Subject: A coding rover without a screen

Hello,

We sell learning toys to schools and families. We want a programmable floor rover for children from four. The child enters up to 100 moves on the toy itself (forward, back, quarter turn left or right), presses go and watches it run. There is no phone and no screen. It should look like a planetary rover on four wheels, with a removable astronaut riding at the tail, and it should light up and make sounds.

One straight move is one square of our 100 mm play grid, done in 1.5 s or less. Quarter turns happen on the spot, within 5 degrees, on hard floor or short carpet. Both must stay the same as the batteries run down. Nothing but the wheels may come within 3 mm of the floor. The tail carries up to 20 g. The nose must pick up our magnetic play rock, also 20 g.

It runs on 4.5 V from household batteries, changed with a screwdriver. We expect about 2 W in normal play and 1.5 hours on a set.

With the astronaut aboard it must fit a tray of 155 x 75 x 80 mm (length, width, height) and weigh under 250 g ready to run.

Children lean on toys: allow 100 N on the roof, and 50 N up, down or sideways on whatever holds the astronaut. EN 71 and ASTM F963 apply, with a 67 N pull on anything a child can grip.

We plan 100,000 a year. This is a cheap product, and cost matters more than refinement.

Our suppliers are those of any toy firm: sheet metal and wire, die casting, sewing, plastics and rubber moulding, blow moulding, small turned and headed parts, printing, electronics and catalogue hardware.

Regards,
Product management

# The design

**Turning on the spot with four wheels**

The hard move is the quarter turn, because four unsteered wheels must skid sideways. I take 0.2 kg, so each axle carries 0.98 N.

If only the rear wheels drive, the front pair has to be dragged sideways against its full grip. The rear pair must hold against that with equal side force, which leaves it no grip to push with, and the rover sits and spins its wheels. So all four are driven.

The wheels then stand 24 mm ahead of or behind the middle and 31.4 mm to the side. The turn balances when 0.61 of the grip pushes along the wheels. At a friction of 1 that asks 0.61 × 0.98 N × 13 mm = 8 mN m a side.

One motor with a one-way coupling would be cheaper, but it drives ahead and turns one way only. The four commands need two independent sides, so there are two motors.

**Two motors above three small cells**

Three AA cells side by side would push the gears and wheels out to about 80 mm of width, against the 75 allowed. Three AAA cells keep the rover at 68 mm. They lie lengthwise in the floor, in a bay 49 mm long.

The motors are flat-sided 130 cans, 25 × 20.1 × 15.1 mm. Set crosswise end to end, with shafts and terminals, they need 2 × 37 = 74 mm, and the body is 59 mm wide. They lie lengthwise above the cells instead, side by side, with their shafts pointing aft.

**96:1, and a way out for a pushing hand**

A motor gives 0.7 mN m at 6,600 rpm on 4.5 V. A single-start worm on 20 teeth, then 10:24 and 12:24, makes 96:1. The wheel turns at 69 rpm, which is 94 mm/s on a 26 mm wheel. With a third of the power arriving, each side has 0.7 × 96 × 0.33 = 22 mN m against the 8 needed. Spur pairs of 10:24 alone would take six stages.

Three 24-tooth idlers of module 0.5 carry the motion to the front axle. Their 12 mm pitch circles set the wheelbase: 4 × 12 = 48 mm.

The worm's lead angle is only 5.7 degrees, so it hardly runs backwards. A child who leans on the rover with 100 N and pushes could put 50 N × 13 mm = 650 mN m into each side. A sprung face clutch therefore sits between worm wheel and rear axle. I estimate that it slips at 45 mN m at the wheel, above the working torque and below the 75 mN m of a stalled motor.

The gears are moulded in acetal and PA6. The two alternate from mesh to mesh, except where idler meets idler, because unlike plastics wear each other less.

**Counting the travel**

A timed step would shrink by about a fifth as the cells sag from 4.5 to 3.6 V. A twelve-slot disc on each worm wheel passes a light gate instead. It gives 24 edges × 4.8 = 115 a wheel turn, or 0.7 mm a count.

A gyro would measure the turn itself, but it adds cost, so it waits for the turning tests. Turns are counted too, and they depend on how the wheels skid.

**Closed drives and stubby axles**

Each side is a closed ABS gearbox, tested with its own plug before it goes into the chassis. Closed cases also keep carpet fluff out. The rooms for motor and gears open toward the cover, so one mould core forms all their seats.

The 100 N on the roof, placed 20 mm behind the middle, loads each rear wheel with 100 × 44/48 / 2 = 46 N. The wheel overhangs, so the cover's bearing takes 95 N on 3 × 3.1 mm, or 10 MPa, and the case's takes 49 N on 2.5 × 1.4 mm, or 14 MPa. Those are plain greased bearings in ABS. ABS yields at about 40 MPa, so they stand this at rest and see little load while running. The shafts are headed steel; turning 400,000 a year would waste time and metal.

**Body, keys and light**

At this volume moulds pay for every plastic part. The body splits 25 mm above the floor into shell and chassis, both ABS with walls of 1.6 to 1.8 mm. The shell's mould needs a slide on each side for the raised ribs and panels.

Five tactile switches would suit small caps, but an arrow key pressed at its tip tilts, and such switches have little travel. One silicone mat with five domes and carbon pills forgives that. A contact shuts at 0.85 mm, and feet stop the key on the board at 1.9 mm, so a hard push does not crush the dome.

A lamp on the same board shines forward into a milky polycarbonate windscreen. A 20 mm speaker faces holes in the floor. A magnet 8 mm across is shut in behind the nose.

**Prongs for the astronaut**

The carrier is one ABS moulding: roof plate, back plate and two prongs. It slides onto two dovetails on the tail and takes two screws from inside the roof. The astronaut drops between the prongs, and his backpack rests on them.

Sideways load is the worst. A snapped prong would leave a sharp stump in a child's reach, and one 4.2 mm wide would come to 36 MPa at the 67 N pull, close to the 40 MPa or so at which ABS yields. Just behind the boss a prong is therefore about 8.9 mm deep and 5.2 wide, so 50 N × 14 mm / (8.9 × 5.2² / 6) = 17 MPa, and a little more where its inner edge is bevelled. The boss, 14.6 mm high and about 4.7 thick, takes 50 N × 21 mm / (14.6 × 4.7² / 6) = 20 MPa. Webs and a shelf tie the bosses to the back plate.

**Leads, assembly and service**

Each drive has a five-pole plug; cells, switch and speaker share a six-pole one. The leads form a loop in the empty nose, long enough for the top to stand on its side beside the chassis while the plugs go in. Leads that run aft lie in a duct between the gear cases.

The drives go into the chassis from above with two screws each. Keys, mat and board go into the upturned shell. Four screws from below close the body. Once the body is open and the leads are out of the duct, a failed drive comes out with two screws and a plug. The battery door has two hooks and one captive M2 screw in a brass insert.

**Check against the brief**

- Size: met for the 155 × 75 × 80 mm tray. 138 mm long, 68 wide over the wheels with their play, 71 high with the astronaut.
- Mass: met by estimate. I budgeted 175 g with the astronaut; the parts add up to about 199 g, so the budget is overrun but the 250 g limit holds. To be weighed.
- 100 mm step within 1.5 s: to be tested on tired cells. Fresh ones take 1.1 s, but at 3.2 V it is 1.06 × 4.5 / 3.2 = 1.5 s. To keep pace below that, the gearing must be faster than 96:1.
- Quarter turn within 5 degrees: to be tested, and the weakest point. The astronaut's weight alone shifts it by about 2.5 degrees either way, and a floor that grips unevenly adds its own error. A 20 g load shifts it further. If it misses on hard floor or short carpet, the board needs a gyro.
- Same moves as the cells run down: to be tested. The travel is counted, not timed, but the disc sits before the clutch and sees neither a slipping clutch nor a slipping wheel.
- Floor clearance: met as drawn, 3.5 mm against 3, or 3.3 with the axles' play taken up. Moulding scatter must stay within the 0.3 left.
- 100 moves: to be tested with the firmware. They need 100 bytes of the controller's 2 KB.
- 20 g at the tail: met. It moves the centre of mass back by 20 × 60 / 208 = 6 mm, and the axles stand at 24.
- Magnetic rock: to be tested through the nose wall.
- 2 W: 0.45 A × 4.5 V = 2 W while turning, met by estimate. Both clutches slipping draw about 4 W for a moment.
- 1.5 hours: needs 0.68 Ah from AAA cells at that current, about all that alkaline ones give. To be tested; if they fall short, the motors must draw less.
- Batteries changed with a screwdriver: met.
- 100 N on the roof: to be tested. The bearings hold a load on the centreline by the sums above, but a hand on a rear corner puts up to 100 × (31.4 + 23) / 62.8 = 87 N on one wheel and nearly doubles their pressure, to 19 and 27 MPa. A flat hand meets the keys first, 5 mm above the roof; the board and its four screws then carry it, and need their own sums.
- 50 N on the carrier: 17 MPa in the prong and 20 MPa in its boss, to be confirmed by test. The carrier's dovetails and screws are yet to be worked out.
- EN 71 and ASTM F963: to be tested. At the 67 N pull the prong reaches about 23 MPa and its boss 26 MPa, against 40 at yield, and sharp corners see more. Wheels, keys, windscreen and the astronaut's parts must be checked for that pull too, and the magnet must stay shut in after drops.
- Cost: not costed. The second motor, the clutches and the encoders are where the money goes.

design.py (build123d, millimetres) builds the pieces and their assembly, and ends with product, the parts list, where each made piece names the folder of its shop programs. Its other words: bodies: what moves as one, the first standing still; joins: how the copies of a body hold; joints: a tree, each at 0 in the pose drawn; holds_by: the pair that keeps a setting, or hand, or load; loose: taken away before the rest moves; flexible: thin and springy; stops: copies that meet at the end of a range; couples: gears, screws, belts and cables; rolls: how it runs on the floor; cables: drawn only; order: each copy with the way it comes from, and how far; show: about six seconds of the product at work; along: threaded on before the wire is fixed; bends: pressed aside as the other moves; yearly: how many are made in a year; spec: the ratings, loads, sizes and flows of such a product; turn: leaves its place by turning; drives: what moves each axis; tools: tool points with their payload. Part 1 of 3:

FILE: design.py
"""Button-programmed toy with its astronaut. x to the nose, y to its left, z up; origin on the floor between the axles."""
from functools import cache
from math import acos, atan2, cos, degrees, hypot, pi, radians, sin, tan

from build123d import *


# ---- Mouldings and screws
WALL = 1.8
RIB = 1.0
DRAFT = 0.6  # walls, bosses and ribs inside
SHUT_OFF = 3.5  # the lean of faces on which a mould's halves shut
CORNER_R, THIN_CORNER_R = WALL / 2, 0.6  # inside corners of the body's walls, and of the thinner ones of cell bay and gear cases
FOOT_R = 0.5  # fillet at the foot of a boss, or of a wall with little room beside it
GATE_ROOM = 0.6  # for what a mould's gate leaves standing
LEAD_IN = 0.3  # chamfer at the mouths of bores, seats and slots
SCREW_D, SCREW_L, BODY_SCREW_L = 2.2, 6.5, 9.5  # thread-forming pan heads
PILOT_D, CLEAR_D, HEAD_ROOM_D, BOSS_D = 1.8, 2.4, 4.6, 4.5

# ---- Wheels
WHEEL_D, WHEEL_W, WHEELBASE = 26, 5.1, 48
AXLE_X, AXLE_Z = WHEELBASE / 2, WHEEL_D / 2
WHEEL_Y = 28.8  # inner face
TREAD_RIBS, TREAD_DEPTH = 40, 0.45
DISH_D, DISH_FLOOR_D, DISH_DEPTH = 17, 15.2, 2.6
WHEEL_WALL, HUB_D, HUB_Y = 1.3, 5.6, 26.5

# ---- Body: corners of its facets, as (x, z) in the side view or (y, z) in the end view
BELLY_Z, SEAM_Z, CREASE_Z, LEDGE_Z, ROOF_Z = 3.5, 25, 29.6, 43.7, 47
ROOF_REAR_X, ROOF_FRONT_X, ROOF_Y = -39, 33, 23.1
SKIRT_Y, CREASE_Y = 29.5, 29.2
TAIL_X, TAIL_TOP, TAIL_Y, TAIL_CORNER_X = -42.3, (-42, 40.3), 25.8, -39.7
CAB_X, CAB_Y = 37.5, 27.2  # front face of the cab, and its half width there
SLOPE_TOP, SLOPE_FOOT, BEAK_X, BEAK_Y = (39.4, LEDGE_Z), (57.6, 32), 61.7, 17
NOSE_TOP_Y, NOSE_CREASE, NOSE_Y, NOSE_CORNER_X = 20.2, (22.5, 30.6), 22.7, 56.6
BEVEL_TOP_Y, BEVEL_FOOT_Y, BEVEL_CORNER = 17.7, 21.1, (55.8, 22.5, 30.6)
CHIN, BELLY_FRONT_X, BELLY_Y = (60, 15.6), 48.3, 20.2
STEP = 0.2  # the chassis stands in from the shell
LOWER_LEAN = 0.4  # and narrows by so much toward the floor
FLOOR_Z = BELLY_Z + 1.6
LIP_H, REBATE = 1.5, 0.9
ARCHES = ((-AXLE_X, 14.4), (AXLE_X, 13.9))  # x and radius; the rear one is 0.5 wider, to clear the wheel with all play and scatter
WELLS, WELL_Y = ((-37.6, -9), (9, 35.3)), 25

# ---- Relief on the body
ROOF_PLATES = (  # height, and the corners of the foot
    (0.6, ((-26.2, 2.6), (-13.9, 2.6), (-8, 8.8), (-20.6, 8.8))),
    (1.3, ((-16.2, 12), (-4, 12), (2, 18.5), (-9.8, 18.5))),
    (1.3, ((15.8, 18.7), (22.3, 11.6), (32.7, 11.6), (32.7, 13.6), (27.8, 18.7))),
)
SIDE_RIB_X, SIDE_RIB_PITCH, SIDE_RIBS, SIDE_RIB_W, SIDE_RIB_H, SIDE_RIB_Z = -16.7, 3.1, 4, 2.3, 1, (28.4, 45.4)
PANEL_X, PANEL_PITCH, PANELS, PANEL_W, PANEL_H, PANEL_Z = 2.8, 11.8, 3, 11.4, 1.5, (25.4, 45)
CHEEK = ((37, 41.8), (37, 31.4), (53.2, 31.4))  # raised triangle on each side of the nose
GRILLE_RIBS, GRILLE_PITCH, GRILLE_W, GRILLE_L, GRILLE_H = 6, 5.4, 2.6, 6.4, 1
LAMP = ((0.2, 1), (0.2, -6.6), (6.6, -11.4), (6.6, 1))  # on the chin's corner facet, from the beak outward and up
LAMP_H = 0.5

# ---- Windscreen, in the frame of the nose's slope: x down the slope, z out of it
SLOPE = degrees(atan2(SLOPE_TOP[1] - SLOPE_FOOT[1], SLOPE_FOOT[0] - SLOPE_TOP[0]))
ON_SLOPE = Location((SLOPE_TOP[0], 0, SLOPE_TOP[1]), (0, SLOPE, 0))
SCREEN_H, SCREEN_WALL = 3.3, 1.3
SCREEN_FOOT = ((-6.6, 10.1), (21.2, 14.7))  # x and half width, at each end
SCREEN_TOP = ((-4.2, 9.7), (18.8, 13.3))
SCREEN_PEG, SCREEN_PEG_D, STAKE_D, STAKE_H = (15, 9), 2.4, 4.4, 0.9
LIGHT_WINDOW = (33.4, 53, 6)  # the shell is open behind the pane: x, x and half width
BLOCK_X, BLOCK_W, BLOCK_PITCH, BLOCK_H, BLOCK_PEG_Y, BLOCK_PEG_D = 0.6, 17, 2.3, 1.7, 5.5, 2

# ---- Keys
KEYS_X, KEY_REACH = 9, 14
KEY_TIP, KEY_GAP, KEY_ARC_R, GO_KEY_D = 21.6, 3.8, 9.4, 12.6
KEY_H, KEY_DRAFT, KEY_TIP_CUT, KEY_CORNER_DROP = 5, 3, 3.2, 1.7
KEY_WALL, KEY_PLAY, KEY_FLANGE, KEY_FLANGE_T, KEY_STEM_D = 1.3, 0.25, 0.9, 1.2, 2.2
KEY_PRESS, KEY_TRAVEL = 1.2, 1.9  # a contact shuts at 0.85; the feet land so late that a tilted key shuts it too
KEY_FEET, GO_KEY_FEET, KEY_FOOT_D = ((9, 3.6), (9, -3.6)), ((4.2, 4.2), (-4.2, -4.2)), 1.8  # they stop a hard push on the board
KEY_OUTER_FEET, KEY_FOOT_SWING = ((15.2, 6.2), (15.2, -6.2)), 1.2  # an arrow key's stem stands between these and the inner feet; they swing inward as it tilts
GO_FLANGE_D, GO_PINS, GO_PIN_D = 16.2, ((5.6, -5.6), (-5.6, 5.6)), 1.6  # pins under the roof keep the go key from turning
CEILING_Z = ROOF_Z - WALL

# ---- Carrier: roof plate, back plate, bosses, prongs and posts
PLATE_Y, PLATE_TIP, PLATE_NOTCH_X = 14.7, (-23.6, 12.4), -32.8
PLATE_SIDE = ((-22, ROOF_Z + 0.5), (-34.7, 50.5), (-41.6, 48), (-44.9, 41.2))
CARRIER_Z = 32.2  # centre of the bosses
ROOT_X, ROOT_D, ROOT_Y, ROOT_DISC_D = -50.6, 14.6, (10, 14.5), 12.6
PRONG_OUTSIDE = ((-54, 14.5), (-62.5, 15), (-70.5, 12.4))  # 5.2 wide behind the boss, for a 67 N pull sideways
PRONG_INSIDE = ((-54, 9.7), (-63, 9.3), (-70.5, 6.8))
FUNNEL_AT, FUNNEL_R = (-58.5, -2), 13  # a cone bevels each prong's inner edge, and leads the boots in
PRONG_TOP_Z, PRONG_BELLY = 37.5, ((-54, 28.2), (-63, 29.4), (-70.5, 31.9))
POST, POST_D, POST_Z, POST_CAP_D, POST_CAP_H = (-72.1, 9.8), 7.4, (31, 39.3), 6, 2
CARRIER_SCREW, CARRIER_BOSS_Z = (-34.5, 8), 43.4
PLATE_FOOT_Z, WEB_Y, WEB_H = SEAM_Z + 0.3, (10.3, 14.2), 12.6  # webs tie the bosses to the back plate
SHELF_X, SHELF_T, SHELF_R = -50.4, 3, 4  # a shelf between the bosses takes side loads
DOVETAIL_Y, DOVETAIL_NECK, DOVETAIL_DEPTH, DOVETAIL_H, DOVETAIL_PLAY = 10.5, 2.4, 1.3, 9, 0.15  # they hold the plate's foot to the tail
SHELL_GATE = (4, 1.4)  # width and height of the shell's gate, on the foot of a dovetail

# ---- Astronaut, from a point under his boots
FIGURE_AT = (-59.8, 0, 24)
HELMET_Z, HELMET_D, HELMET_WALL, HELMET_RIM = 33.8, 25.4, 1.7, 0.5
HELMET_NOD = 9
VISOR_FROM, VISOR_TO = 25, 130  # degrees from the crown
EAR_R, EAR_Y = 6.4, 7.9  # the ball that each ear is part of
NECK_D, NECK_TOP = 8.6, 24.6
TORSO = ((6.8, 5.5, 3), (7.8, 8.4, 5), (10.2, 9.4, 6.3), (13, 9.1, 6.6), (16, 7.3, 6.3), (18.6, 7.1, 5.8), (20.8, 5.6, 4.8))  # z, half width, half depth
LEG_Y, LEG_D, BOOT_D, BOOT_Z, BOOT_X = 4.8, 7.4, 9.8, 1.8, (-4.2, 7.8)
SOLE_Z, SOLE_BEVEL = 1, 1.3
PACK_X, PACK_Y, PACK_Z = (-8.3, -4), 8.9, (PRONG_TOP_Z - FIGURE_AT[2] - 0.06, 21.2)
SHOULDER, ARM_D, ARM_L, ARM_FLAT_Y = (-0.6, 10, 18.6), 6.6, 8.8, 7.4
TENON_X, TENON_Z, TENON_R = (-1.9, 4.3), (-2.9, 1), 0.6  # from the shoulder; each arm's tenon all but reaches the middle of the chest
SUIT_WALL, SUIT_PEG_D, SUIT_PEG_PLAY, SUIT_PEGS = 2, 2, 0.15, ((LEG_Y, 4.5), (-LEG_Y, 4.5), (0, 22))

# ---- Gearing, mirrored left and right: worm 1:20, then 10:24 and 12:24, 96:1 in all; idlers join the axles
MODULE, PRESSURE, BACKLASH = 0.5, 20, 0.07
WORM_WHEEL_TEETH, FIRST_PINION_TEETH, CLUTCH_PINION_TEETH, GEAR_TEETH, SHIFT = 20, 10, 12, 24, 0.3
WORM_PITCH_D, WORM_L, WORM_X, WORM_BORE, WORM_BORE_L, LEAD = 5, 10, -11.5, 1.95, 7.4, pi * MODULE
RATIO = WORM_WHEEL_TEETH * GEAR_TEETH / FIRST_PINION_TEETH * GEAR_TEETH / CLUTCH_PINION_TEETH
PIN_D, JOURNAL_D, SHAFT_END_D, RUNNING_PLAY, AXLE_PLAY = 2, 3, 2.5, 0.15, 0.1  # all bearings, teeth and the clutch's ridges run in silicone grease
RUNNING_D, SEAT_D, PRESS_D = PIN_D + RUNNING_PLAY, PIN_D + 0.1, PIN_D - 0.03
GEAR_BORE, WHEEL_BORE = JOURNAL_D - 0.06, SHAFT_END_D - 0.04  # on knurls, which stand 0.2 over the shaft's diameter
MOTOR_X, MOTOR_Y, MOTOR_Z = -9.5, 12, 27  # the can's front face
IDLER_X = [k * MODULE * GEAR_TEETH for k in (-1, 0, 1)]
WORM_WHEEL_AT = (-18, MOTOR_Z - (WORM_PITCH_D + MODULE * WORM_WHEEL_TEETH) / 2)


def meeting(a, ra, b, rb):
    """The point to the left of the line from a to b that lies ra from a and rb from b."""
    span = hypot(b[0] - a[0], b[1] - a[1])
    angle = atan2(b[1] - a[1], b[0] - a[0]) + acos((ra ** 2 + span ** 2 - rb ** 2) / (2 * ra * span))
    return a[0] + ra * cos(angle), a[1] + ra * sin(angle)


CLUTCH_AT = meeting((-AXLE_X, AXLE_Z), MODULE * (GEAR_TEETH + CLUTCH_PINION_TEETH) / 2, WORM_WHEEL_AT, MODULE * (GEAR_TEETH + FIRST_PINION_TEETH) / 2)

# ---- Gear case and what it holds, as distances from the centre plane
CASE_Y, CASE_WALL, CASE_RIB, LEG_OUT_Y, LEG_IN_Y, RIM_Y, COVER_T, FLOAT = 0.4, 1.2, 1.15, 17.6, 19, 22.8, 2, 0.15
CASE_OUTLINE = ((-39.4, FLOOR_Z), (34.8, FLOOR_Z), (34.8, 25.5), (17, 25.5), (17, 36), (-11, 36), (-14.5, 32.5), (-33.4, 32.5), (-39.4, 26))
MOTOR_ROOM, WORM_ROOM = (-9.8, 15.8, 19.2, 34.8), (-26, -11, 19.5, 31)
TUBS = ((CLUTCH_AT, 13.5), (WORM_WHEEL_AT, 12))  # place and diameter
COVER_SCREWS = ((-33, 8.3), (31.7, 8.2), (21.5, 22.3), (-31, 29.3))
DOWELS, DOWEL_D, DOWEL_L, DOWEL_PLAY = ((-36.2, 17), (28, 22.3)), 2.4, 3.4, 0.12  # they place the cover before it meets a pin
SLOT_STRETCH = 0.4  # the front dowel's hole and the cover's seats for the idlers' pins are slots along x, so case and cover may shrink differently
AXLE_BOSS_H, BEARING_Y = 0.4, HUB_Y - 2 * FLOAT  # the inner bearing's boss, and the outer bearing's end
COVER_SEAT_Y, COVER_SINK_D, COVER_POCKET, LAND_D, COVER_RIB_W = RIM_Y + 1.35, 4.4, 0.8, 6.2, 4
DRIVE_SCREWS, LUG_Z, LUG_T, LUG_CHEEK_Z, GUSSET_Y = ((-37, 14.3), (29, 14.3)), 22.5, 2, (18, 25.2), 5
BACK_PAD = (-7, 13, 28.6, 31.4)  # where the two cases lean on each other
DUCT_Z, DUCT_HOOKS, DUCT_HOOK_L, DUCT_SLIT = 31.7, (-8, 3, 14), 3, 1.1  # a V between the cases carries the leads, under three pairs of hooks
GEAR_Y, GEAR_W, WEB_D, WEB_SINK, IDLER_HUB_D, AXLE_HUB_D = 19.5, 2.9, 8.2, 0.7, 4.2, 5.2  # the moulds' gates lie in the sunk webs, on the inboard side
WORM_WHEEL_Y = (4.2, 6.6, 10.4, 13.6, 18.5)  # hub's end, disc's shoulder, the wheel's two faces, pinion's end
DISC_Y = WORM_WHEEL_Y[0] - GATE_ROOM  # the encoder disc runs against the case's boss; the hub's end, with its mould's gate, lies sunk in the disc's bore
WORM_HUB_D, WORM_HUB_FLAT, WORM_SHOULDER_D, WORM_BOSS_D = 4.6, 1.95, 5.8, 5.2
NUB_SLOT_W, NUB_SLOT_H = 1.8, GATE_ROOM  # sinks the mould's gate under the end of a wheel's hub
DISC_D, DISC_T, DISC_HUB_D, DISC_SLOTS = 10.8, 1, 6.4, 12
CLUTCH_Y = (7.5, 9.5, 15.6, 18.4, 19.3)  # sleeve's end, spring's two seats, the flange's two faces
CAP_SEAT_D, SLEEVE_D, CAP_D, FLANGE_D, DOGS, DOG_H = 3.8, 4, 5.7, 8.4, 6, 0.5
SLEEVE_HEAD_D, SLEEVE_HEAD_H = 4.8, 0.6
CLUTCH_SPRING = {"wire": 0.45, "outer": 5.2, "active_coils": 4, "free_length": 10.7, "fitted_length": CLUTCH_Y[2] - CLUTCH_Y[1]}
SHAFT_Y, COLLAR_D, COLLAR_T = (17.5, 30.1), 4.2, 0.8
LONG_PIN, SHORT_PIN, PIN_END_Y = 20, 6, RIM_Y + 1  # the pins are pressed into blind seats of the case, and end in blind seats of the cover
IDLER_PIN_Y, IDLER_BOSS_H, IDLER_CAP_H = LEG_OUT_Y + RIB, 1.2, 1  # the cover's seats for the idlers' pins stand out as caps
LONG_PINS = ((WORM_WHEEL_AT, PIN_END_Y - 2.5), (CLUTCH_AT, PIN_END_Y))  # place and outer end
GATE_L, GATE_W, GATE_H, GATE_SLOT, GATE_Z = 5.5, 2.6, 4.8, 3, WORM_WHEEL_AT[1] + 3.5
NICHE_W, NICHE_Z = 6.4, WORM_WHEEL_AT[1] + DISC_D / 2 + 0.5  # the light gate goes in from outside, through this niche's floor

# ---- Cell bay for three IEC R03 (AAA) cells, its door and contacts
BAY_X, BAY_Y, BAY_TOP_Z, BAY_WALL = (-9, 40), 15.9, 15.8, 1.2
CELL_D, CELL_L, CELL_PITCH, CELL_Z = 10.3, 44.3, 10.5, 10.4
CONTACT_T, CONTACT_W, CONTACT_H, CONTACT_R, CONTACT_Z = 0.5, 9.3, 10.6, 1, 5.1
DIMPLE_D, DIMPLE_H, TAB_W, TAB_REACH = 2, 0.5, 2.4, 2.2  # a plus pole with the least nub, 0.8, reaches the dimple between the ribs; a minus pole can't
CONTACT_MID_Z, BAY_ROOF_Z = CONTACT_Z + CONTACT_H / 2, BAY_TOP_Z + BAY_WALL
TAG_Y, TAG_L, TAG_DROP, TAG_HOLE_D, TAG_HOLE_AT = 2.2, 5, 50, 1, 3.8  # an end contact's solder tag hooks over the wall and slants away from it
CONTACT_SPRING = {"wire": 0.35, "outer": 3.8, "active_coils": 3.5, "free_length": 6.2, "fitted_length": round(BAY_X[1] - BAY_X[0] - 2 * CONTACT_T - DIMPLE_H - CELL_L, 1)}
DOOR_X, DOOR_T, DOOR_PLAY, DOOR_SCREW_X, DOOR_CUP_D, DOOR_SEAT_Z = (-9.7, 40.7), 1.4, 0.2, 44.7, 6.8, 5.4
DOOR_TAB_W, DOOR_HOOK_X, DOOR_HOOK_L, DOOR_HOOK_T = 5, -12.3, 1.4, 1.2
DOOR_SCREW_D, DOOR_SCREW_L, INSERT_D, INSERT_L, KEEPER_D, KEEPER_T = 2, 6, 3, 4, 4.8, 0.5  # the keeper grips the thread, so the screw stays in the door
INSERT_Z = DOOR_SEAT_Z + DOOR_T + KEEPER_T

# ---- Fixings and fittings in the body
BODY_SCREWS = ((-38.1, 5), (46.5, 14))
SPEAKER_X, SPEAKER_Z, GRILLE_HOLE_D, GRILLE_HOLE_PITCH = -24, FLOOR_Z + 0.9, 2.2, 3.4
SWITCH_AT, SWITCH_Z, FINGER_DISH = (-25.5, 13.6), FLOOR_Z + 1.5, (12, 6.2, 1.9)  # the lever ends inside the belly, in a dish of this length, width and depth
MAGNET_D, MAGNET_T, MAGNET_X = 8, 3, 55
MAGNET_Z = SEAM_Z - 0.05 - MAGNET_D / 2

# ---- Board and key mat, from the middle of the keys
BOARD_T, BOARD_TOP_Z, BOARD_X, BOARD_Y, BOARD_NOSE, BOARD_SCREW = 1.2, 39.5, (-21, 30), 21.5, (25.5, 6), 14.4
BOARD_SCREWS = [(a * BOARD_SCREW, b * BOARD_SCREW) for a in (1, -1) for b in (1, -1)]
KEY_SPOTS = [(0, 0), (KEY_REACH, 0), (0, KEY_REACH), (-KEY_REACH, 0), (0, -KEY_REACH)]
MAT_W, MAT_T, DOME_D, PLUNGER_D, PILL_D, PILL_T, PILL_GAP, MAT_PRELOAD = 39, 0.9, 8, 4.4, 3.5, 0.5, 1.1, 0.25
VENT_W, VENT_H = 1.2, 0.3
LAMP_X, LAMP_LEADS, LAMP_Z, LAMP_REACH = 26.5, 2.54, 2, 1.5  # it lies on the board and shines forward, at the windscreen's pane
PLUG_PITCH, SOCKET_X, SOCKET_H, PLUG_H = 2, (-1.7, 2.8), 6, 8  # JST PH, top entry; they face the shell's open underside
SOCKETS = {"chassis": (6, (21.5, 0), 0), "left": (5, (21.5, 14.4), 0), "right": (5, (22.6, -14.4), 180)}  # poles, middle of the pins, and turn

# ---- Bought units
MOTOR_D, MOTOR_FLATS, MOTOR_L, MOTOR_CAP, MOTOR_TABS, MOTOR_TAB_X = 20.1, 15.1, 25, 5, 3, 6.6
MOTOR_SHAFT_L, MOTOR_BOSS_D, MOTOR_BOSS_H = 9, 6.1, 1.6
SPEAKER_D, SPEAKER_H, SPEAKER_RIM, SPEAKER_RIM_H, SPEAKER_TRAY, SPEAKER_FLOOR, SPEAKER_CUP, SPEAKER_VENT = 20, 4, 1.6, 0.5, 2, 14.6, 10, 1.6
SPEAKER_PAD = (SPEAKER_CUP * 0.1, -(SPEAKER_FLOOR + SPEAKER_CUP) / 4, -SPEAKER_TRAY - 1.3)
SWITCH_L, SWITCH_W, SWITCH_H, SWITCH_LEVER, SWITCH_TRAVEL, SWITCH_PITCH = 8.5, 3.7, 3.5, (2, 1.5, 3), 2, 2.5


# ==== Sketch and facet helpers
UP = (Align.CENTER, Align.CENTER, Align.MIN)
SIDES = (1, -1)


def level(z):
    return Plane.XY.offset(z)


def upright(y):
    """A side view's plane (x, z) at y; it faces -y."""
    return Plane.XZ.offset(-y)


def both(x, y):
    return [(x, y), (x, -y)]


def polygon(plane, points, radius=0):
    clockwise = sum(a[0] * b[1] - a[1] * b[0] for a, b in zip(points, (*points[1:], points[0]))) < 0
    with BuildSketch(plane) as sketch:
        Polygon(*(points[::-1] if clockwise else points), align=None)
        if radius:
            fillet(sketch.vertices(), radius)
    return sketch.sketch


def oblong(plane, x0, x1, y0, y1, radius=0):
    return polygon(plane, ((x0, y0), (x1, y0), (x1, y1), (x0, y1)), radius)


def discs(plane, centres, diameter, stretch=0):
    """Circles, or slots that are longer by stretch along x."""
    with BuildSketch(plane) as sketch:
        with Locations(*centres):
            if stretch:
                SlotCenterToCenter(stretch, diameter)
            else:
                Circle(diameter / 2)
    return sketch.sketch


def lead_in(plane, centres, diameter, way=1, size=LEAD_IN, mode=Mode.SUBTRACT, stretch=0):
    """Chamfers the mouths of bores that run from the plane along its normal (way 1) or against it."""
    extrude(discs(plane, centres, diameter + 2 * size, stretch), way * size, taper=45, mode=mode)


def footed(form, plane, radius):
    """What stands of the form on the plane, with a fillet round its foot."""
    with BuildPart() as foot:
        add(form)
        extrude(oblong(plane, -100, 100, -100, 100), -50)
        floor = foot.faces().filter_by(plane).sort_by_distance(plane.from_local_coords((99, 99, 0)))[0]
        fillet([edge for wire in floor.inner_wires() for edge in wire.edges()], radius)
        split(bisect_by=plane)
    return foot.part


def brick(x0, x1, y0, y1, z0, z1):
    return Solid.make_box(x1 - x0, abs(y1 - y0), z1 - z0, Plane((x0, min(y0, y1), z0)))


def across(a, b):
    """A facet that runs across the body, through two points (x, z)."""
    return (a[0], 0, a[1]), (b[0], 0, b[1]), (a[0], 1, a[1])


def along(a, b):
    """A facet that runs along the body, through two points (y, z)."""
    return (0, *a), (0, *b), (1, *a)


def facet_plane(corners, inside):
    """The plane through three corners, facing away from a point inside; its x runs from the first corner to the second."""
    a, b, c = map(Vector, corners)
    normal = (b - a).cross(c - a).normalized()
    return Plane(a, x_dir=b - a, z_dir=normal if normal.dot(a - Vector(inside)) > 0 else -normal)


def faceted(facets, inside, inset=0, twin=True):
    """The convex body that the facets (and their mirror images) enclose, set in by inset."""
    with BuildPart() as body:
        Box(240, 240, 240)
        for corners in facets:
            for side in SIDES if twin and abs(facet_plane(corners, inside).z_dir.Y) > 0.001 else (1,):
                plane = facet_plane([(x, side * y, z) for x, y, z in corners], inside)
                split(bisect_by=plane.offset(-inset), keep=Keep.BOTTOM)
    return body.part


def arc_band(plane, first, second):
    """The face between two arcs, each through three points."""
    with BuildSketch(plane) as sketch:
        with BuildLine():
            ThreePointArc(*first)
            ThreePointArc(*second)
            Line(first[0], second[0])
            Line(first[2], second[2])
        make_face()
    return sketch.sketch


def turned(points, radii=()):
    """A solid of revolution about z through points (r, z), each rounded by its radius."""
    with BuildPart() as body:
        with BuildSketch(Plane.XZ) as section:
            Polygon(*points, align=None)
            for point, radius in zip(points, radii):
                if radius:
                    fillet(section.vertices().sort_by_distance((*point, 0))[0], radius)
        revolve(axis=Axis.Z)
    return body.part


# ==== The body's outer form
UPPER_SIDE = along((CREASE_Y, CREASE_Z), (ROOF_Y, ROOF_Z))
LOWER_SIDE = along((SKIRT_Y, SEAM_Z), (CREASE_Y, CREASE_Z))
NOSE_SIDE = along(NOSE_CREASE, (NOSE_TOP_Y, LEDGE_Z))
NOSE_FRONT = across((BEAK_X, SEAM_Z), SLOPE_FOOT)
CHIN_CORNER = ((BEAK_X - STEP, BEAK_Y - STEP, SEAM_Z), (NOSE_CORNER_X - STEP, NOSE_Y - STEP, SEAM_Z), (BELLY_FRONT_X, BELLY_Y, BELLY_Z))


@cache
def upper_form(inset=0, radius=0):
    """Cab and nose as one solid, which runs on below the seam; radius rounds their edges."""
    lean = SKIRT_Y - CREASE_Y
    cab = (
        across((0, ROOF_Z), (1, ROOF_Z)), across((0, 0), (1, 0)), UPPER_SIDE, LOWER_SIDE,
        across((ROOF_REAR_X, ROOF_Z), TAIL_TOP), across(TAIL_TOP, (TAIL_X, SEAM_Z)),
        ((TAIL_X, TAIL_Y, SEAM_Z), (TAIL_CORNER_X, SKIRT_Y, SEAM_Z), (TAIL_TOP[0], TAIL_Y - lean, TAIL_TOP[1])),
        across((ROOF_FRONT_X, ROOF_Z), (CAB_X - lean, LEDGE_Z)), across((CAB_X - lean, LEDGE_Z), (CAB_X, SEAM_Z)),
        ((ROOF_FRONT_X, ROOF_Y, ROOF_Z), (ROOF_FRONT_X, CREASE_Y, CREASE_Z), (CAB_X, CAB_Y - lean, CREASE_Z)),
        ((ROOF_FRONT_X, SKIRT_Y, SEAM_Z), (ROOF_FRONT_X, CREASE_Y, CREASE_Z), (CAB_X, CAB_Y, SEAM_Z)),
    )
    nose = (
        across((0, LEDGE_Z), (1, LEDGE_Z)), across((0, 0), (1, 0)), across((AXLE_X, 0), (AXLE_X, 1)),
        across(SLOPE_TOP, SLOPE_FOOT), NOSE_FRONT, NOSE_SIDE, along((NOSE_Y, SEAM_Z), NOSE_CREASE),
        ((SLOPE_TOP[0], BEVEL_TOP_Y, LEDGE_Z), (SLOPE_FOOT[0], BEVEL_FOOT_Y, SLOPE_FOOT[1]), BEVEL_CORNER),
        ((BEAK_X, BEAK_Y, SEAM_Z), (NOSE_CORNER_X, NOSE_Y, SEAM_Z), (SLOPE_FOOT[0], BEVEL_FOOT_Y, SLOPE_FOOT[1])),
    )
    with BuildPart() as form:
        for facets, inside in ((cab, (0, 0, 30)), (nose, (45, 0, 30))):
            with BuildPart():
                add(faceted(facets, inside, inset + radius))
                if radius:
                    offset(amount=radius)
    return form.part


@cache
def lower_form(inset=0):
    """Tub and chin as one solid, which runs on above the seam."""
    tail, front, side, lean = TAIL_X + STEP, CAB_X - STEP, SKIRT_Y - STEP, LOWER_LEAN
    ends = (across((0, ROOF_Z), (1, ROOF_Z)), across((0, FLOOR_Z - inset if inset else BELLY_Z), (1, FLOOR_Z - inset if inset else BELLY_Z)))
    tub = (
        along((side, SEAM_Z), (side - lean, BELLY_Z)), across((tail, SEAM_Z), (tail + lean, BELLY_Z)), across((front, SEAM_Z), (front - lean, BELLY_Z)),
        ((tail, TAIL_Y - STEP, SEAM_Z), (TAIL_CORNER_X + STEP, side, SEAM_Z), (tail + lean, TAIL_Y - STEP - lean, BELLY_Z)),
        ((front, CAB_Y - STEP, SEAM_Z), (ROOF_FRONT_X, side, SEAM_Z), (front - lean, CAB_Y - STEP - lean, BELLY_Z)),
    )
    chin = (
        across((AXLE_X, 0), (AXLE_X, 1)), along((NOSE_Y - STEP, SEAM_Z), (BELLY_Y, BELLY_Z)),
        across((BEAK_X - STEP, SEAM_Z), CHIN), across(CHIN, (BELLY_FRONT_X, BELLY_Z)), CHIN_CORNER,
    )
    with BuildPart() as form:
        add(faceted(ends + tub, (0, 0, 20), inset))
        add(faceted(ends + chin, (45, 0, 20), inset))
    return form.part


def side_relief(width, z0, z1, height, bevel, corner=0):
    """A rib or panel at x = 0 on the left side: it follows the crease, and its edges are bevelled by so much."""
    def on_side(x, z, out):
        upper = z > CREASE_Z
        (_, y0, za), (_, y1, zb), _ = UPPER_SIDE if upper else LOWER_SIDE
        return x, y0 + (y1 - y0) * (z - za) / (zb - za) + out, z

    def raised(facet):
        normal = facet_plane(facet, (0, 0, 30)).z_dir
        return [tuple(Vector(p) + normal * height) for p in facet]

    w, inside = width / 2, on_side(0, (z0 + z1) / 2, 0)
    facets = [raised(UPPER_SIDE), raised(LOWER_SIDE), along((20, 0), (20, 1)),
              (on_side(-w, z1, 0), on_side(w, z1, 0), on_side(0, z1 - bevel, height)),
              (on_side(-w, z0, 0), on_side(w, z0, 0), on_side(0, z0 + bevel / 2, height))]
    for s in SIDES:
        facets.append((on_side(s * w, z1, 0), on_side(s * w, CREASE_Z, 0), on_side(s * (w - bevel), CREASE_Z, height)))
        if corner:
            facets.append((on_side(s * w, z1, 0), on_side(s * (w - bevel - corner), z1 - bevel, height), on_side(s * (w - bevel), z1 - bevel - corner, height)))
    with BuildPart() as relief:
        add(faceted(facets, inside, twin=False))
        add(brick(-w, w, 20, 40, SEAM_Z, ROOF_Z), mode=Mode.INTERSECT)
    return relief.part


@cache
def shell_skin():
    """The shell as one solid, with its plates, ribs and panels."""
    grille = facet_plane(NOSE_FRONT, (45, 0, 30))
    grille_mid = hypot(BEAK_X - SLOPE_FOOT[0], SLOPE_FOOT[1] - SEAM_Z) / 2
    with BuildPart() as relief:
        for height, foot in ROOF_PLATES:
            extrude(polygon(level(ROOF_Z), foot), height, taper=20)
        with Locations(*[(SIDE_RIB_X + k * SIDE_RIB_PITCH, 0) for k in range(SIDE_RIBS)]):
            add(side_relief(SIDE_RIB_W, *SIDE_RIB_Z, SIDE_RIB_H, 0.45))
        with Locations(*[(PANEL_X + k * PANEL_PITCH, 0) for k in range(PANELS)]):
            add(side_relief(PANEL_W, *PANEL_Z, PANEL_H, 1.1, 0.8))
        with BuildPart(mode=Mode.ADD):
            extrude(polygon(upright(NOSE_Y + 1), CHEEK), 6)
            split(bisect_by=facet_plane(NOSE_SIDE, (45, 0, 30)).offset(0.4), keep=Keep.BOTTOM)
            split(bisect_by=facet_plane(along(NOSE_CREASE, (NOSE_CREASE[0] - 0.1, LEDGE_Z)), (45, 0, 30)), keep=Keep.BOTTOM)
        for k in range(GRILLE_RIBS // 2):
            y = (k + 0.5) * GRILLE_PITCH * grille.y_dir.Y
            ends = grille_mid - GRILLE_L / 2, grille_mid + GRILLE_L / 2
            with BuildPart(mode=Mode.ADD):
                extrude(oblong(grille, ends[0] - 0.4, ends[1], y - GRILLE_W / 2, y + GRILLE_W / 2), GRILLE_H, taper=25)
                foot = grille.from_local_coords((ends[0] - 0.4, 0, 0))
                split(bisect_by=facet_plane(across((foot.X, foot.Z), (foot.X - 0.1, foot.Z + 5)), (45, 0, 30)), keep=Keep.BOTTOM)
    with BuildPart() as skin:
        add(upper_form())
        add(relief.part)
        add(mirror(relief.part, Plane.XZ, mode=Mode.PRIVATE))
        split(bisect_by=level(SEAM_Z))
    return skin.part


@cache
def chassis_skin():
    """The chassis as one solid, with its wheel wells and lamps."""
    corner = facet_plane(CHIN_CORNER, (45, 0, 20))
    up = 1 if corner.y_dir.Z > 0 else -1
    with BuildPart() as skin:
        add(lower_form())
        lamp = extrude(polygon(corner, [(u, up * v) for u, v in LAMP]), LAMP_H, taper=35)
        add(mirror(lamp, Plane.XZ, mode=Mode.PRIVATE))
        split(bisect_by=level(SEAM_Z), keep=Keep.BOTTOM)
        add(wheel_wells(), mode=Mode.SUBTRACT)
    return skin.part


def wheel_wells(grow=0):
    with BuildPart() as wells:
        for x0, x1 in WELLS:
            for s in SIDES:
                if grow:
                    extrude(oblong(level(0), x0 - grow, x1 + grow, s * (WELL_Y - grow), s * 40), SEAM_Z + 5, taper=DRAFT)
                else:
                    extrude(oblong(level(BELLY_Z), x0, x1, s * (WELL_Y - 0.2), s * 40), SEAM_Z, taper=DRAFT)
    return wells.part


# ==== Windscreen
def screen_form(inset=0):
    (x0, w0), (x1, w1) = SCREEN_FOOT
    (t0, v0), (t1, v1) = SCREEN_TOP
    facets = (across((0, SCREEN_H), (1, SCREEN_H)), across((0, -6), (1, -6)), across((x0, 0), (t0, SCREEN_H)), across((x1, 0), (t1, SCREEN_H)),
              ((x0, w0, 0), (x1, w1, 0), ((t0 + t1) / 2, (v0 + v1) / 2, SCREEN_H)))
    return faceted(facets, (5, 0, 0), inset)


@cache
def make_windscreen(staked=True):
    """Milky, translucent cap on the nose's slope. Its two pegs pass through the shell and are heat-staked inside."""
    tail = STAKE_H * (STAKE_D / SCREEN_PEG_D) ** 2
    with BuildPart() as screen:
        add(screen_form())
        fillet(screen.edges().filter_by(lambda e: e.center().Z > -3), 0.7)
        split(bisect_by=Plane.YZ.offset(SCREEN_FOOT[1][0] - 0.4), keep=Keep.BOTTOM)
        add(screen_form(SCREEN_WALL), mode=Mode.SUBTRACT)
        add(ON_SLOPE.inverse() * upper_form(), mode=Mode.SUBTRACT)
        extrude(discs(level(SCREEN_H - SCREEN_WALL), both(*SCREEN_PEG), SCREEN_PEG_D), -(SCREEN_H - SCREEN_WALL + WALL + (0 if staked else tail)))
        if staked:
            extrude(discs(level(-WALL), both(*SCREEN_PEG), STAKE_D), -STAKE_H)
        extrude(discs(level(SCREEN_H), both(BLOCK_X, BLOCK_PEG_Y), BLOCK_PEG_D + 0.05), -SCREEN_WALL, mode=Mode.SUBTRACT)
    return screen.part


@cache
def make_ribbed_block():
    """Three round-backed ribs on a thin foot, cemented to the windscreen by two pegs."""
    with BuildPart() as block:
        with BuildSketch():
            with GridLocations(BLOCK_PITCH, 1, 3, 1):
                Rectangle(BLOCK_PITCH - 0.3, BLOCK_W)
        extrude(amount=BLOCK_H, taper=3)
        fillet(block.edges().filter_by(lambda e: e.center().Z > 0.1), 0.8)
        extrude(oblong(Plane.XY, -BLOCK_PITCH, BLOCK_PITCH, 0.9 - BLOCK_W / 2, BLOCK_W / 2 - 0.9), 0.9, taper=3)
        extrude(discs(Plane.XY, both(0, BLOCK_PEG_Y), BLOCK_PEG_D), -SCREEN_WALL - 0.5)
    return block.part


# ==== Keys: z = 0 is the top of the flange, x points away from the go key
KEY_TOP = WALL + KEY_H
KEY_STEM_Z = -1.8


def arrow_outline(plane, grow=0):
    tip, root = KEY_TIP + grow * 2 ** 0.5, (KEY_GAP / 2 - grow) * 2 ** 0.5
    with BuildSketch(plane) as sketch:
        Polygon((root, 0), ((tip + root) / 2, (root - tip) / 2), (tip, 0), ((tip + root) / 2, (tip - root) / 2), align=None)
        Circle(KEY_ARC_R - grow, mode=Mode.SUBTRACT)
        fillet(sketch.vertices(), max(0.9 + grow, 0.5))
    return sketch.sketch


def arrow_form(turn, inset=0):
    root, top = KEY_GAP / 2 ** 0.5, KEY_TOP
    corner = ((KEY_TIP + root) / 2, (KEY_TIP - root) / 2)
    facets = [across((KEY_TIP - KEY_TIP_CUT, top), (KEY_TIP, WALL))]
    if turn:
        facets.append(((KEY_TIP - KEY_TIP_CUT - 1.2, 3.6, top), (corner[0] - 2.8, corner[1] - 2.8, top), (*corner, top - KEY_CORNER_DROP)))
    with BuildPart() as form:
        extrude(arrow_outline(level(-KEY_FLANGE_T if inset else 0), -inset), top - inset + (KEY_FLANGE_T if inset else 0), taper=1 if inset else KEY_DRAFT)
        add(faceted(facets, (KEY_REACH, 0, 0), inset), mode=Mode.INTERSECT)
    return form.part


def key_feet(spots):
    extrude(discs(level(-KEY_FLANGE_T), spots, KEY_FOOT_D), BOARD_TOP_Z + KEY_TRAVEL + KEY_FLANGE_T - CEILING_Z, taper=1)


def arrow_key(turn):
    with BuildPart() as key:
        add(arrow_form(turn))
        fillet(key.faces().sort_by(Axis.Z)[-1].edges(), 0.35)
        extrude(arrow_outline(Plane.XY, KEY_FLANGE), -KEY_FLANGE_T)
        split(bisect_by=Plane.YZ.offset(KEY_TIP - 0.2), keep=Keep.BOTTOM)
        add(arrow_form(turn, KEY_WALL), mode=Mode.SUBTRACT)
        extrude(discs(level(KEY_TOP - KEY_WALL), [(KEY_REACH, 0)], KEY_STEM_D), KEY_STEM_Z - KEY_TOP + KEY_WALL, taper=DRAFT)
        key_feet(KEY_FEET + KEY_OUTER_FEET)
    return key.part


@cache
def make_step_key():
    return arrow_key(turn=False)


@cache
def make_turn_key():
    return arrow_key(turn=True)


@cache
def make_go_key():
    with BuildPart() as key:
        extrude(discs(Plane.XY, [(0, 0)], GO_KEY_D), KEY_TOP, taper=1.5)
        fillet(key.edges().group_by(Axis.Z)[-1], 0.6)
        extrude(discs(Plane.XY, [(0, 0)], GO_FLANGE_D), -KEY_FLANGE_T)
        extrude(discs(Plane.XY, GO_PINS, GO_PIN_D + 2 * KEY_PLAY), -KEY_FLANGE_T, mode=Mode.SUBTRACT)
        extrude(discs(level(-KEY_FLANGE_T), [(0, 0)], GO_KEY_D - 2 * KEY_WALL), KEY_FLANGE_T + KEY_TOP - KEY_WALL, taper=1.5, mode=Mode.SUBTRACT)
        extrude(discs(level(KEY_TOP - KEY_WALL), [(0, 0)], KEY_STEM_D), KEY_STEM_Z - KEY_TOP + KEY_WALL, taper=DRAFT)
        key_feet(GO_KEY_FEET)
    return key.part


# ==== Wheel: z = 0 is its inner face
def nub_slot(z):
    """A slot across one side of a hub's end at z; the mould's gate lies in it."""
    return brick(-HUB_D, 0, -NUB_SLOT_W / 2, NUB_SLOT_W / 2, z, z + NUB_SLOT_H)


@cache
def make_wheel():
    r, floor, hub = WHEEL_D / 2, WHEEL_W - DISH_DEPTH, HUB_Y - WHEEL_Y
    back, seat = floor - WHEEL_WALL, SHAFT_Y[1] + 0.2 - WHEEL_Y
    with BuildPart() as wheel:
        with BuildSketch(Plane.XZ) as section:
            Polygon((0, seat), (WHEEL_BORE / 2, seat), (WHEEL_BORE / 2, hub + LEAD_IN), (WHEEL_BORE / 2 + 0.15, hub), (HUB_D / 2 - 0.1, hub), (HUB_D / 2, back),
                    (DISH_FLOOR_D / 2 + 0.8, back), (DISH_D / 2 + 1.1, WHEEL_W - WHEEL_WALL), (r - 1.9, WHEEL_W - WHEEL_WALL), (r - 1.8, 0), (r, 0),
                    (r - 0.06, WHEEL_W), (DISH_D / 2, WHEEL_W), (DISH_FLOOR_D / 2, floor), (0, floor), align=None)
            fillet(section.vertices().group_by(Axis.Y)[-1], 0.8)
            fillet(section.vertices().sort_by_distance((DISH_FLOOR_D / 2, floor, 0))[0], 0.6)
        revolve(axis=Axis.Z)
        with BuildSketch():
            with PolarLocations(r, TREAD_RIBS, 180 / TREAD_RIBS):
                Polygon((-TREAD_DEPTH, -0.17), (0.2, -0.57), (0.2, 0.57), (-TREAD_DEPTH, 0.17), align=None)
        extrude(amount=WHEEL_W, taper=-DRAFT, mode=Mode.SUBTRACT)
        add(nub_slot(hub), mode=Mode.SUBTRACT)
    return wheel.part


# ==== Carrier
def dovetails(play=0):
    """The two upright ribs on the shell's tail, or with play their grooves."""
    neck, root, face = DOVETAIL_NECK / 2, TAIL_X + 0.5, TAIL_X - DOVETAIL_DEPTH
    half = ((root, neck), (TAIL_X, neck), (face + 0.3, neck + DOVETAIL_DEPTH - 0.3), (face, neck + DOVETAIL_DEPTH - 0.3))

    def outline(z, grow):
        with BuildSketch(level(z)) as sketch:
            Polygon(*half, *[(x, -y) for x, y in half[::-1]], align=None)
            if grow:
                offset(amount=grow, kind=Kind.INTERSECTION)
        return sketch.sketch

    with BuildPart() as rib:
        extrude(outline(SEAM_Z, play), DOVETAIL_H + 2 * play, taper=DRAFT)
        if play:  # a flared mouth, and a pocket in the groove's floor for the shell's gate
            loft([outline(SEAM_Z, play + 2 * LEAD_IN), outline(SEAM_Z + 1.5, play - 0.1)])
            extrude(oblong(level(SEAM_Z), face - GATE_ROOM, face, -SHELL_GATE[0] / 2 - 0.2, SHELL_GATE[0] / 2 + 0.2), SHELL_GATE[1] + 0.4, taper=1)
    with BuildPart() as ribs:
        with Locations(*both(0, DOVETAIL_Y)):
            add(rib.part)
    return ribs.part


def plate_edge_facet(way):
    """A facet through the back plate's left front edge, which leans away from the tail; it runs forward and outward (way 1) or inward."""
    (x, z), drop = TAIL_TOP, TAIL_TOP[1] - SEAM_Z
    y = PLATE_Y + 0.3 - (z - CARRIER_Z) * tan(radians(1))
    return (x, y, z), (x - drop * tan(radians(SHUT_OFF)), y + drop * tan(radians(1)), SEAM_Z), (x + 1, y + way, z)


def plate_edge_breaks():
    """Slim wedges that break the back plate's two edges against the tail, so that its mould shuts on a slope"""
    ends = [across((0, z), (1, z)) for z in (SEAM_Z, TAIL_TOP[1])] + [across((TAIL_X + 0.5, 0), (TAIL_X + 0.5, 1))]
    wedge = faceted([*map(plate_edge_facet, SIDES), *ends], (TAIL_X, PLATE_Y + 0.3, CARRIER_Z), twin=False)
    return wedge, mirror(wedge, Plane.XZ, mode=Mode.PRIVATE)


@cache
def make_carrier():
    """Roof plate, back plate and both prongs in one moulding. It slides down two dovetails and is screwed on from inside the roof."""
    tail_x = PLATE_SIDE[-1][0] - 0.2
    with BuildPart() as plate:
        extrude(polygon(upright(0), (*PLATE_SIDE, (tail_x, CARRIER_Z), (PLATE_SIDE[0][0], CARRIER_Z))), 20, both=True)
        fillet(plate.edges().filter_by(Axis.Y).filter_by(lambda e: e.center().Z > 40 and e.center().X < -30), 2)
        extrude(oblong(level(CARRIER_Z), -50, -20, -PLATE_Y - 0.3, PLATE_Y + 0.3), 20, taper=1, mode=Mode.INTERSECT)
        flank = ((PLATE_SIDE[2][0], PLATE_Y + 0.6, ROOF_Z), (PLATE_TIP[0], PLATE_TIP[1] + 0.8, ROOF_Z), (PLATE_SIDE[1][0], PLATE_Y - 0.9, PLATE_SIDE[1][1]))
        add(faceted([flank, across((PLATE_TIP[0], ROOF_Z), (PLATE_TIP[0] - 0.4, ROOF_Z + 1))], (-35, 0, ROOF_Z)), mode=Mode.INTERSECT)
        notch = ((PLATE_NOTCH_X, 0, ROOF_Z), (PLATE_TIP[0], PLATE_TIP[1] - 1, ROOF_Z), (PLATE_NOTCH_X - 1, 0, ROOF_Z + 3))
        add(faceted([notch], (0, 0, ROOF_Z)), mode=Mode.SUBTRACT)
        extrude(oblong(level(CARRIER_Z), tail_x, TAIL_X + 1, -PLATE_Y - 0.3, PLATE_Y + 0.3), PLATE_FOOT_Z - CARRIER_Z, taper=1)
        add(upper_form(), mode=Mode.SUBTRACT)
        add(plate_edge_breaks(), mode=Mode.SUBTRACT)
    with BuildPart() as prong:
        plan = arc_band(level(CARRIER_Z), PRONG_OUTSIDE, PRONG_INSIDE)
        extrude(plan, PRONG_TOP_Z - CARRIER_Z, taper=1)
        fillet(prong.edges().group_by(Axis.Z)[-1].sort_by(Axis.Y)[-1], 0.8)
        extrude(plan, -6, taper=1)
        extrude(arc_band(upright(20), PRONG_BELLY, [(x, z - 6) for x, z in PRONG_BELLY]), 20, dir=(0, -1, 0), mode=Mode.SUBTRACT)
        with Locations((*FUNNEL_AT, PRONG_TOP_Z)):
            Cone(FUNNEL_R - 2, FUNNEL_R, 2, align=(Align.CENTER, Align.CENTER, Align.MAX), mode=Mode.SUBTRACT)
        y0, y1, r, disc = *ROOT_Y, ROOT_D / 2, ROOT_DISC_D / 2
        with Locations(Location((ROOT_X, 0, CARRIER_Z), (-90, 0, 0))):  # the boss: its faces are crowned a little, for draft
            add(turned(((0, y0 - 0.1), (r - 0.5, y0 + 0.1), (r, y0 + 0.6), (r, y1 - 0.7), (r - 0.5, y1 - 0.3), (disc, y1 - 0.2), (disc - 0.4, y1 + 0.2), (0, y1 + 0.5))))
        for way in SIDES:
            extrude(oblong(level(CARRIER_Z), ROOT_X, tail_x + 0.5, *WEB_Y), way * WEB_H / 2, taper=1)
        (z0, z1), r, cap = POST_Z, POST_D / 2, POST_CAP_D / 2
        with BuildSketch(Plane.XZ.shift_origin((POST[0], 0, 0)).offset(-POST[1])) as post:
            Polygon((1.6, z0 - POST_CAP_H + 0.3), (cap - 0.1, z0 - POST_CAP_H + 0.3), (cap, z0), (r - 0.05, z0), (r, CARRIER_Z), (r - 0.1, z1), (cap, z1),
                    (cap - 0.1, z1 + POST_CAP_H), (0, z1 + POST_CAP_H), (0, z1), (1.45, z1), align=None)
            fillet(post.vertices().group_by(Axis.Y)[-1].sort_by(Axis.X)[-1], 1.3)
            fillet(post.vertices().group_by(Axis.Y)[0].sort_by(Axis.X)[-1], 0.8)
            fillet(post.vertices().filter_by(lambda v: v.X > r - 0.2 and abs(v.Y - CARRIER_Z) > 0.1), 0.4)
        revolve(axis=Axis((*POST, 0), (0, 0, 1)))
        extrude(discs(level(z0 - POST_CAP_H), [POST], 3.3), z1 - z0 + POST_CAP_H, taper=1, mode=Mode.SUBTRACT)  # cored from below
    with BuildPart() as shelf:
        for way in SIDES:
            extrude(oblong(level(CARRIER_Z), SHELF_X - SHELF_R, tail_x + 1, -WEB_Y[0] - 1, WEB_Y[0] + 1), way * SHELF_T / 2, taper=1)
            extrude(oblong(level(CARRIER_Z), POST[0], SHELF_X, -PRONG_INSIDE[0][1], PRONG_INSIDE[0][1], SHELF_R), way * SHELF_T / 2, taper=-10, mode=Mode.SUBTRACT)
    with BuildPart() as carrier:
        add(plate.part)
        add(prong.part)
        add(mirror(prong.part, Plane.XZ, mode=Mode.PRIVATE))
        add(shelf.part)
        add(dovetails(DOVETAIL_PLAY), mode=Mode.SUBTRACT)
        extrude(discs(level(ROOF_Z), both(*CARRIER_SCREW), BOSS_D + 0.1), CARRIER_BOSS_Z - ROOF_Z, taper=DRAFT)
        extrude(discs(level(CARRIER_BOSS_Z), both(*CARRIER_SCREW), PILOT_D), SCREW_L - 0.8, taper=DRAFT, mode=Mode.SUBTRACT)
    return carrier.part

# ==== Astronaut
def torso_form(inset=0):
    rows = [(z, w - inset, d - inset) for z, w, d in (TORSO[2:-2] if inset else TORSO)]
    with BuildPart() as torso:
        for z, wide, deep in rows:
            with BuildSketch(level(z)):
                Ellipse(wide, deep, rotation=90)
        loft()
    return torso.part


def arm_notches():
    with BuildPart() as notches:
        for s in SIDES:
            extrude(oblong(Plane.YZ.offset(PACK_X[1]), s * ARM_FLAT_Y, s * 12, SHOULDER[2] - ARM_D / 2 - 0.1, NECK_TOP), -PACK_X[1], taper=-SHUT_OFF)
    return notches.part


def tenon_section(plane, grow=0):
    return oblong(plane, TENON_X[0] - grow, TENON_X[1] + grow, TENON_Z[0] - grow, TENON_Z[1] + grow, TENON_R + grow)


def arm_sockets():
    """One mortise across the chest, half in each half of the suit."""
    return extrude(Pos(SHOULDER[0], 0, SHOULDER[2]) * tenon_section(upright(0), 0.02), SHOULDER[1], both=True, mode=Mode.PRIVATE)


@cache
def suit_form():
    """Hollow torso, neck, legs, boots and pack as one solid."""
    with BuildPart() as leg:
        with Locations((0, LEG_Y, -1)):
            Cylinder(LEG_D / 2, 10.4, align=UP, rotation=(0, 0, 90))
        with Locations(Location((0, LEG_Y, BOOT_Z), (0, 90, 0))):
            add(turned(((0, BOOT_X[0]), (BOOT_D / 2 - 0.1, BOOT_X[0]), (BOOT_D / 2, 0), (BOOT_D / 2 - 0.1, BOOT_X[1]), (0, BOOT_X[1])), (0, 2.6, 0, 4.2, 0)))
        edge = LEG_Y + BOOT_D / 2 - SOLE_BEVEL
        sole = [across((0, SOLE_Z), (x, SOLE_Z + 0.12)) for x in (-10, 10)]
        bevel = [((0, edge, SOLE_Z), (0, edge + SOLE_BEVEL, SOLE_Z + SOLE_BEVEL), (x, edge, SOLE_Z + 0.12)) for x in (-10, 10)]
        add(faceted(sole + bevel, (0, 0, 10)), mode=Mode.INTERSECT)
    with BuildPart() as suit:
        add(torso_form())
        add(turned(((0, 20), (NECK_D / 2, 20), (NECK_D / 2, NECK_TOP), (0, NECK_TOP + 0.1))))
        add(leg.part)
        add(mirror(leg.part, Plane.XZ, mode=Mode.PRIVATE))
        with BuildPart() as pack:
            extrude(oblong(Plane.YZ, -PACK_Y, PACK_Y, *PACK_Z, 0.5), PACK_X[0], taper=DRAFT)
            fillet(pack.edges().group_by(Axis.X)[0], 0.3)
        add(arm_notches(), mode=Mode.SUBTRACT)
        add(arm_sockets(), mode=Mode.SUBTRACT)
        add(torso_form(SUIT_WALL) & brick(-10, 10, -10, 10, 0, SHOULDER[2] + TENON_Z[0] - SUIT_WALL), mode=Mode.SUBTRACT)
    return suit.part


def pack_room():
    return extrude(oblong(Plane.YZ.offset(0.5), -1.5, 1.5, PACK_Z[0] + SUIT_WALL, PACK_Z[1] - SUIT_WALL, 0.5), PACK_X[0] + SUIT_WALL - 0.5, taper=1, mode=Mode.PRIVATE)


@cache
def make_suit_front():
    with BuildPart() as half:
        add(suit_form())
        split(bisect_by=Plane.YZ)
        extrude(discs(Plane.YZ, SUIT_PEGS, SUIT_PEG_D), -2)
        chamfer(half.edges().group_by(Axis.X)[0], LEAD_IN)
    return half.part


@cache
def make_suit_back():
    with BuildPart() as half:
        add(suit_form())
        split(bisect_by=Plane.YZ, keep=Keep.BOTTOM)
        add(pack_room(), mode=Mode.SUBTRACT)
        extrude(discs(Plane.YZ, SUIT_PEGS, SUIT_PEG_D + SUIT_PEG_PLAY), -2.3, mode=Mode.SUBTRACT)
    return half.part


@cache
def make_left_arm():
    """Sleeve with its folds and cuff, and a gloved hand; z = 0 on the arm's axis, y = 0 on its middle."""
    r, flat = ARM_D / 2, ARM_FLAT_Y - SHOULDER[1]
    folds = [p for k in range(3) for p in ((0.3 + 0.9 * k, r), (0.7 + 0.9 * k, r - 0.2), (1.1 + 0.9 * k, r))]
    with BuildPart() as arm:
        with BuildSketch():
            with BuildLine():
                RadiusArc((-r, 0), (0, r), r)
                Polyline((0, r), *folds, (ARM_L - 0.6, r), (ARM_L, r - 0.6), (ARM_L + 0.1, 0), (-r, 0))
            make_face()
        revolve(axis=Axis.X)
        with Locations(Location((ARM_L - 0.5, 0, 0.3), (0, 90, 0))):
            add(turned(((0, 0), (2.3, 0), (2.1, 1.6), (1.2, 2.8), (0, 3.1))))  # the palm
        for angle, length in ((68, 3.9), (24, 5), (0, 5.1), (-24, 4.4)):  # thumb and fingers
            with BuildSketch(Location((ARM_L + 0.2, 0, 0.6), (0, -angle, 0))) as finger:
                SlotCenterToCenter(length - 1, 2.3)
                split(bisect_by=Plane.XZ)
            way = Vector(cos(radians(angle)), 0, sin(radians(angle)))
            add(Pos(way * (length - 1) / 2) * revolve(finger.sketch, Axis((ARM_L + 0.2, 0, 0.6), way), mode=Mode.PRIVATE))
        split(bisect_by=upright(flat), keep=Keep.BOTTOM)
        extrude(tenon_section(upright(0)), SHOULDER[1] - GATE_ROOM, taper=0.5)
        chamfer(arm.faces().sort_by(Axis.Y)[0].edges(), LEAD_IN)
    return arm.part


@cache
def make_right_arm():
    with BuildPart() as arm:
        add(mirror(make_left_arm(), Plane.XZ, mode=Mode.PRIVATE))
    return arm.part


def ball(radius):
    return Solid.make_sphere(radius, Plane.YZ)


@cache
def helmet_form(front):
    """One half of the helmet as a solid: x = 0 is the seam behind the head band."""
    r = HELMET_D / 2
    with BuildPart() as half:
        add(ball(r + HELMET_RIM * front))
        if front:
            rays = [(2 * r * sin(radians(a)), 2 * r * cos(radians(a))) for a in (VISOR_FROM, (VISOR_FROM + VISOR_TO) / 2, VISOR_TO)]
            with BuildPart(mode=Mode.SUBTRACT):
                extrude(polygon(upright(0), ((1, 0), *rays)), 20, both=True)
                add(ball(r), mode=Mode.SUBTRACT)
        with Locations(*both(0, EAR_Y)):
            add(ball(EAR_R))
        split(bisect_by=Plane.YZ, keep=Keep.TOP if front else Keep.BOTTOM)
    return half.part


def neck_opening():
    """The neck enters the visor half, through a notch that is open to the seam."""
    with BuildPart() as opening:
        r, depth = NECK_D / 2 + 0.025, HELMET_D / 2 + 1
        with Locations(Rot(0, -HELMET_NOD, 0)):
            Cylinder(r, depth, align=(Align.CENTER, Align.CENTER, Align.MAX), rotation=(0, 0, 90))
        extrude(polygon(upright(0), ((0, 0), (0, -depth), (depth * tan(radians(HELMET_NOD)), -depth))), r, both=True)
    return opening.part


def helmet_half(front):
    inner = HELMET_D - 2 * HELMET_WALL
    with BuildPart() as half:
        add(helmet_form(front))
        add(ball(inner / 2), mode=Mode.SUBTRACT)
        if front:  # a rebate, and the lip that enters it
            extrude(discs(Plane.YZ, [(0, 0)], inner + 2.25), 1.3, mode=Mode.SUBTRACT)
        else:
            extrude(discs(Plane.YZ, [(0, 0)], inner + 2.2), 1.2)
            extrude(discs(Plane.YZ, [(0, 0)], inner + 0.1), 1.2, mode=Mode.SUBTRACT)
        add(neck_opening(), mode=Mode.SUBTRACT)
    return half.part


@cache
def make_visor():
    return helmet_half(front=True)


@cache
def make_helmet():
    return helmet_half(front=False)


# ==== Shell
def rear_and_sides():
    """Where lip and rebate run: the nose leans too far for them."""
    return brick(-60, MAGNET_X - 2, -40, 40, SEAM_Z - 1, SEAM_Z + 5)


def body_outline(inset, z):
    """The shell's outline at height z, set in by inset."""
    return split(upper_form(inset), level(z), Keep.BOTTOM, mode=Mode.PRIVATE).faces().sort_by(Axis.Z)[-1]


@cache
def shell_room():
    """All that the shell encloses, with its rebate and wheel arches."""
    with BuildPart() as room:
        add(upper_form(REBATE))
        extrude(body_outline(REBATE - LEAD_IN, SEAM_Z), 2 * LEAD_IN, taper=45)
        add(rear_and_sides(), mode=Mode.INTERSECT)
        split(bisect_by=level(SEAM_Z + LIP_H + 0.2), keep=Keep.BOTTOM)
        add(upper_form(WALL, CORNER_R))
        for x, radius in ARCHES:
            extrude(discs(upright(0), [(x, AXLE_Z)], 2 * radius), SKIRT_Y + 3, both=True)
    return room.part


def carrier_sockets():
    return extrude(discs(level(ROOF_Z + 1), both(*CARRIER_SCREW), BOSS_D + 0.35), CARRIER_BOSS_Z - ROOF_Z - 1, taper=DRAFT, mode=Mode.PRIVATE)
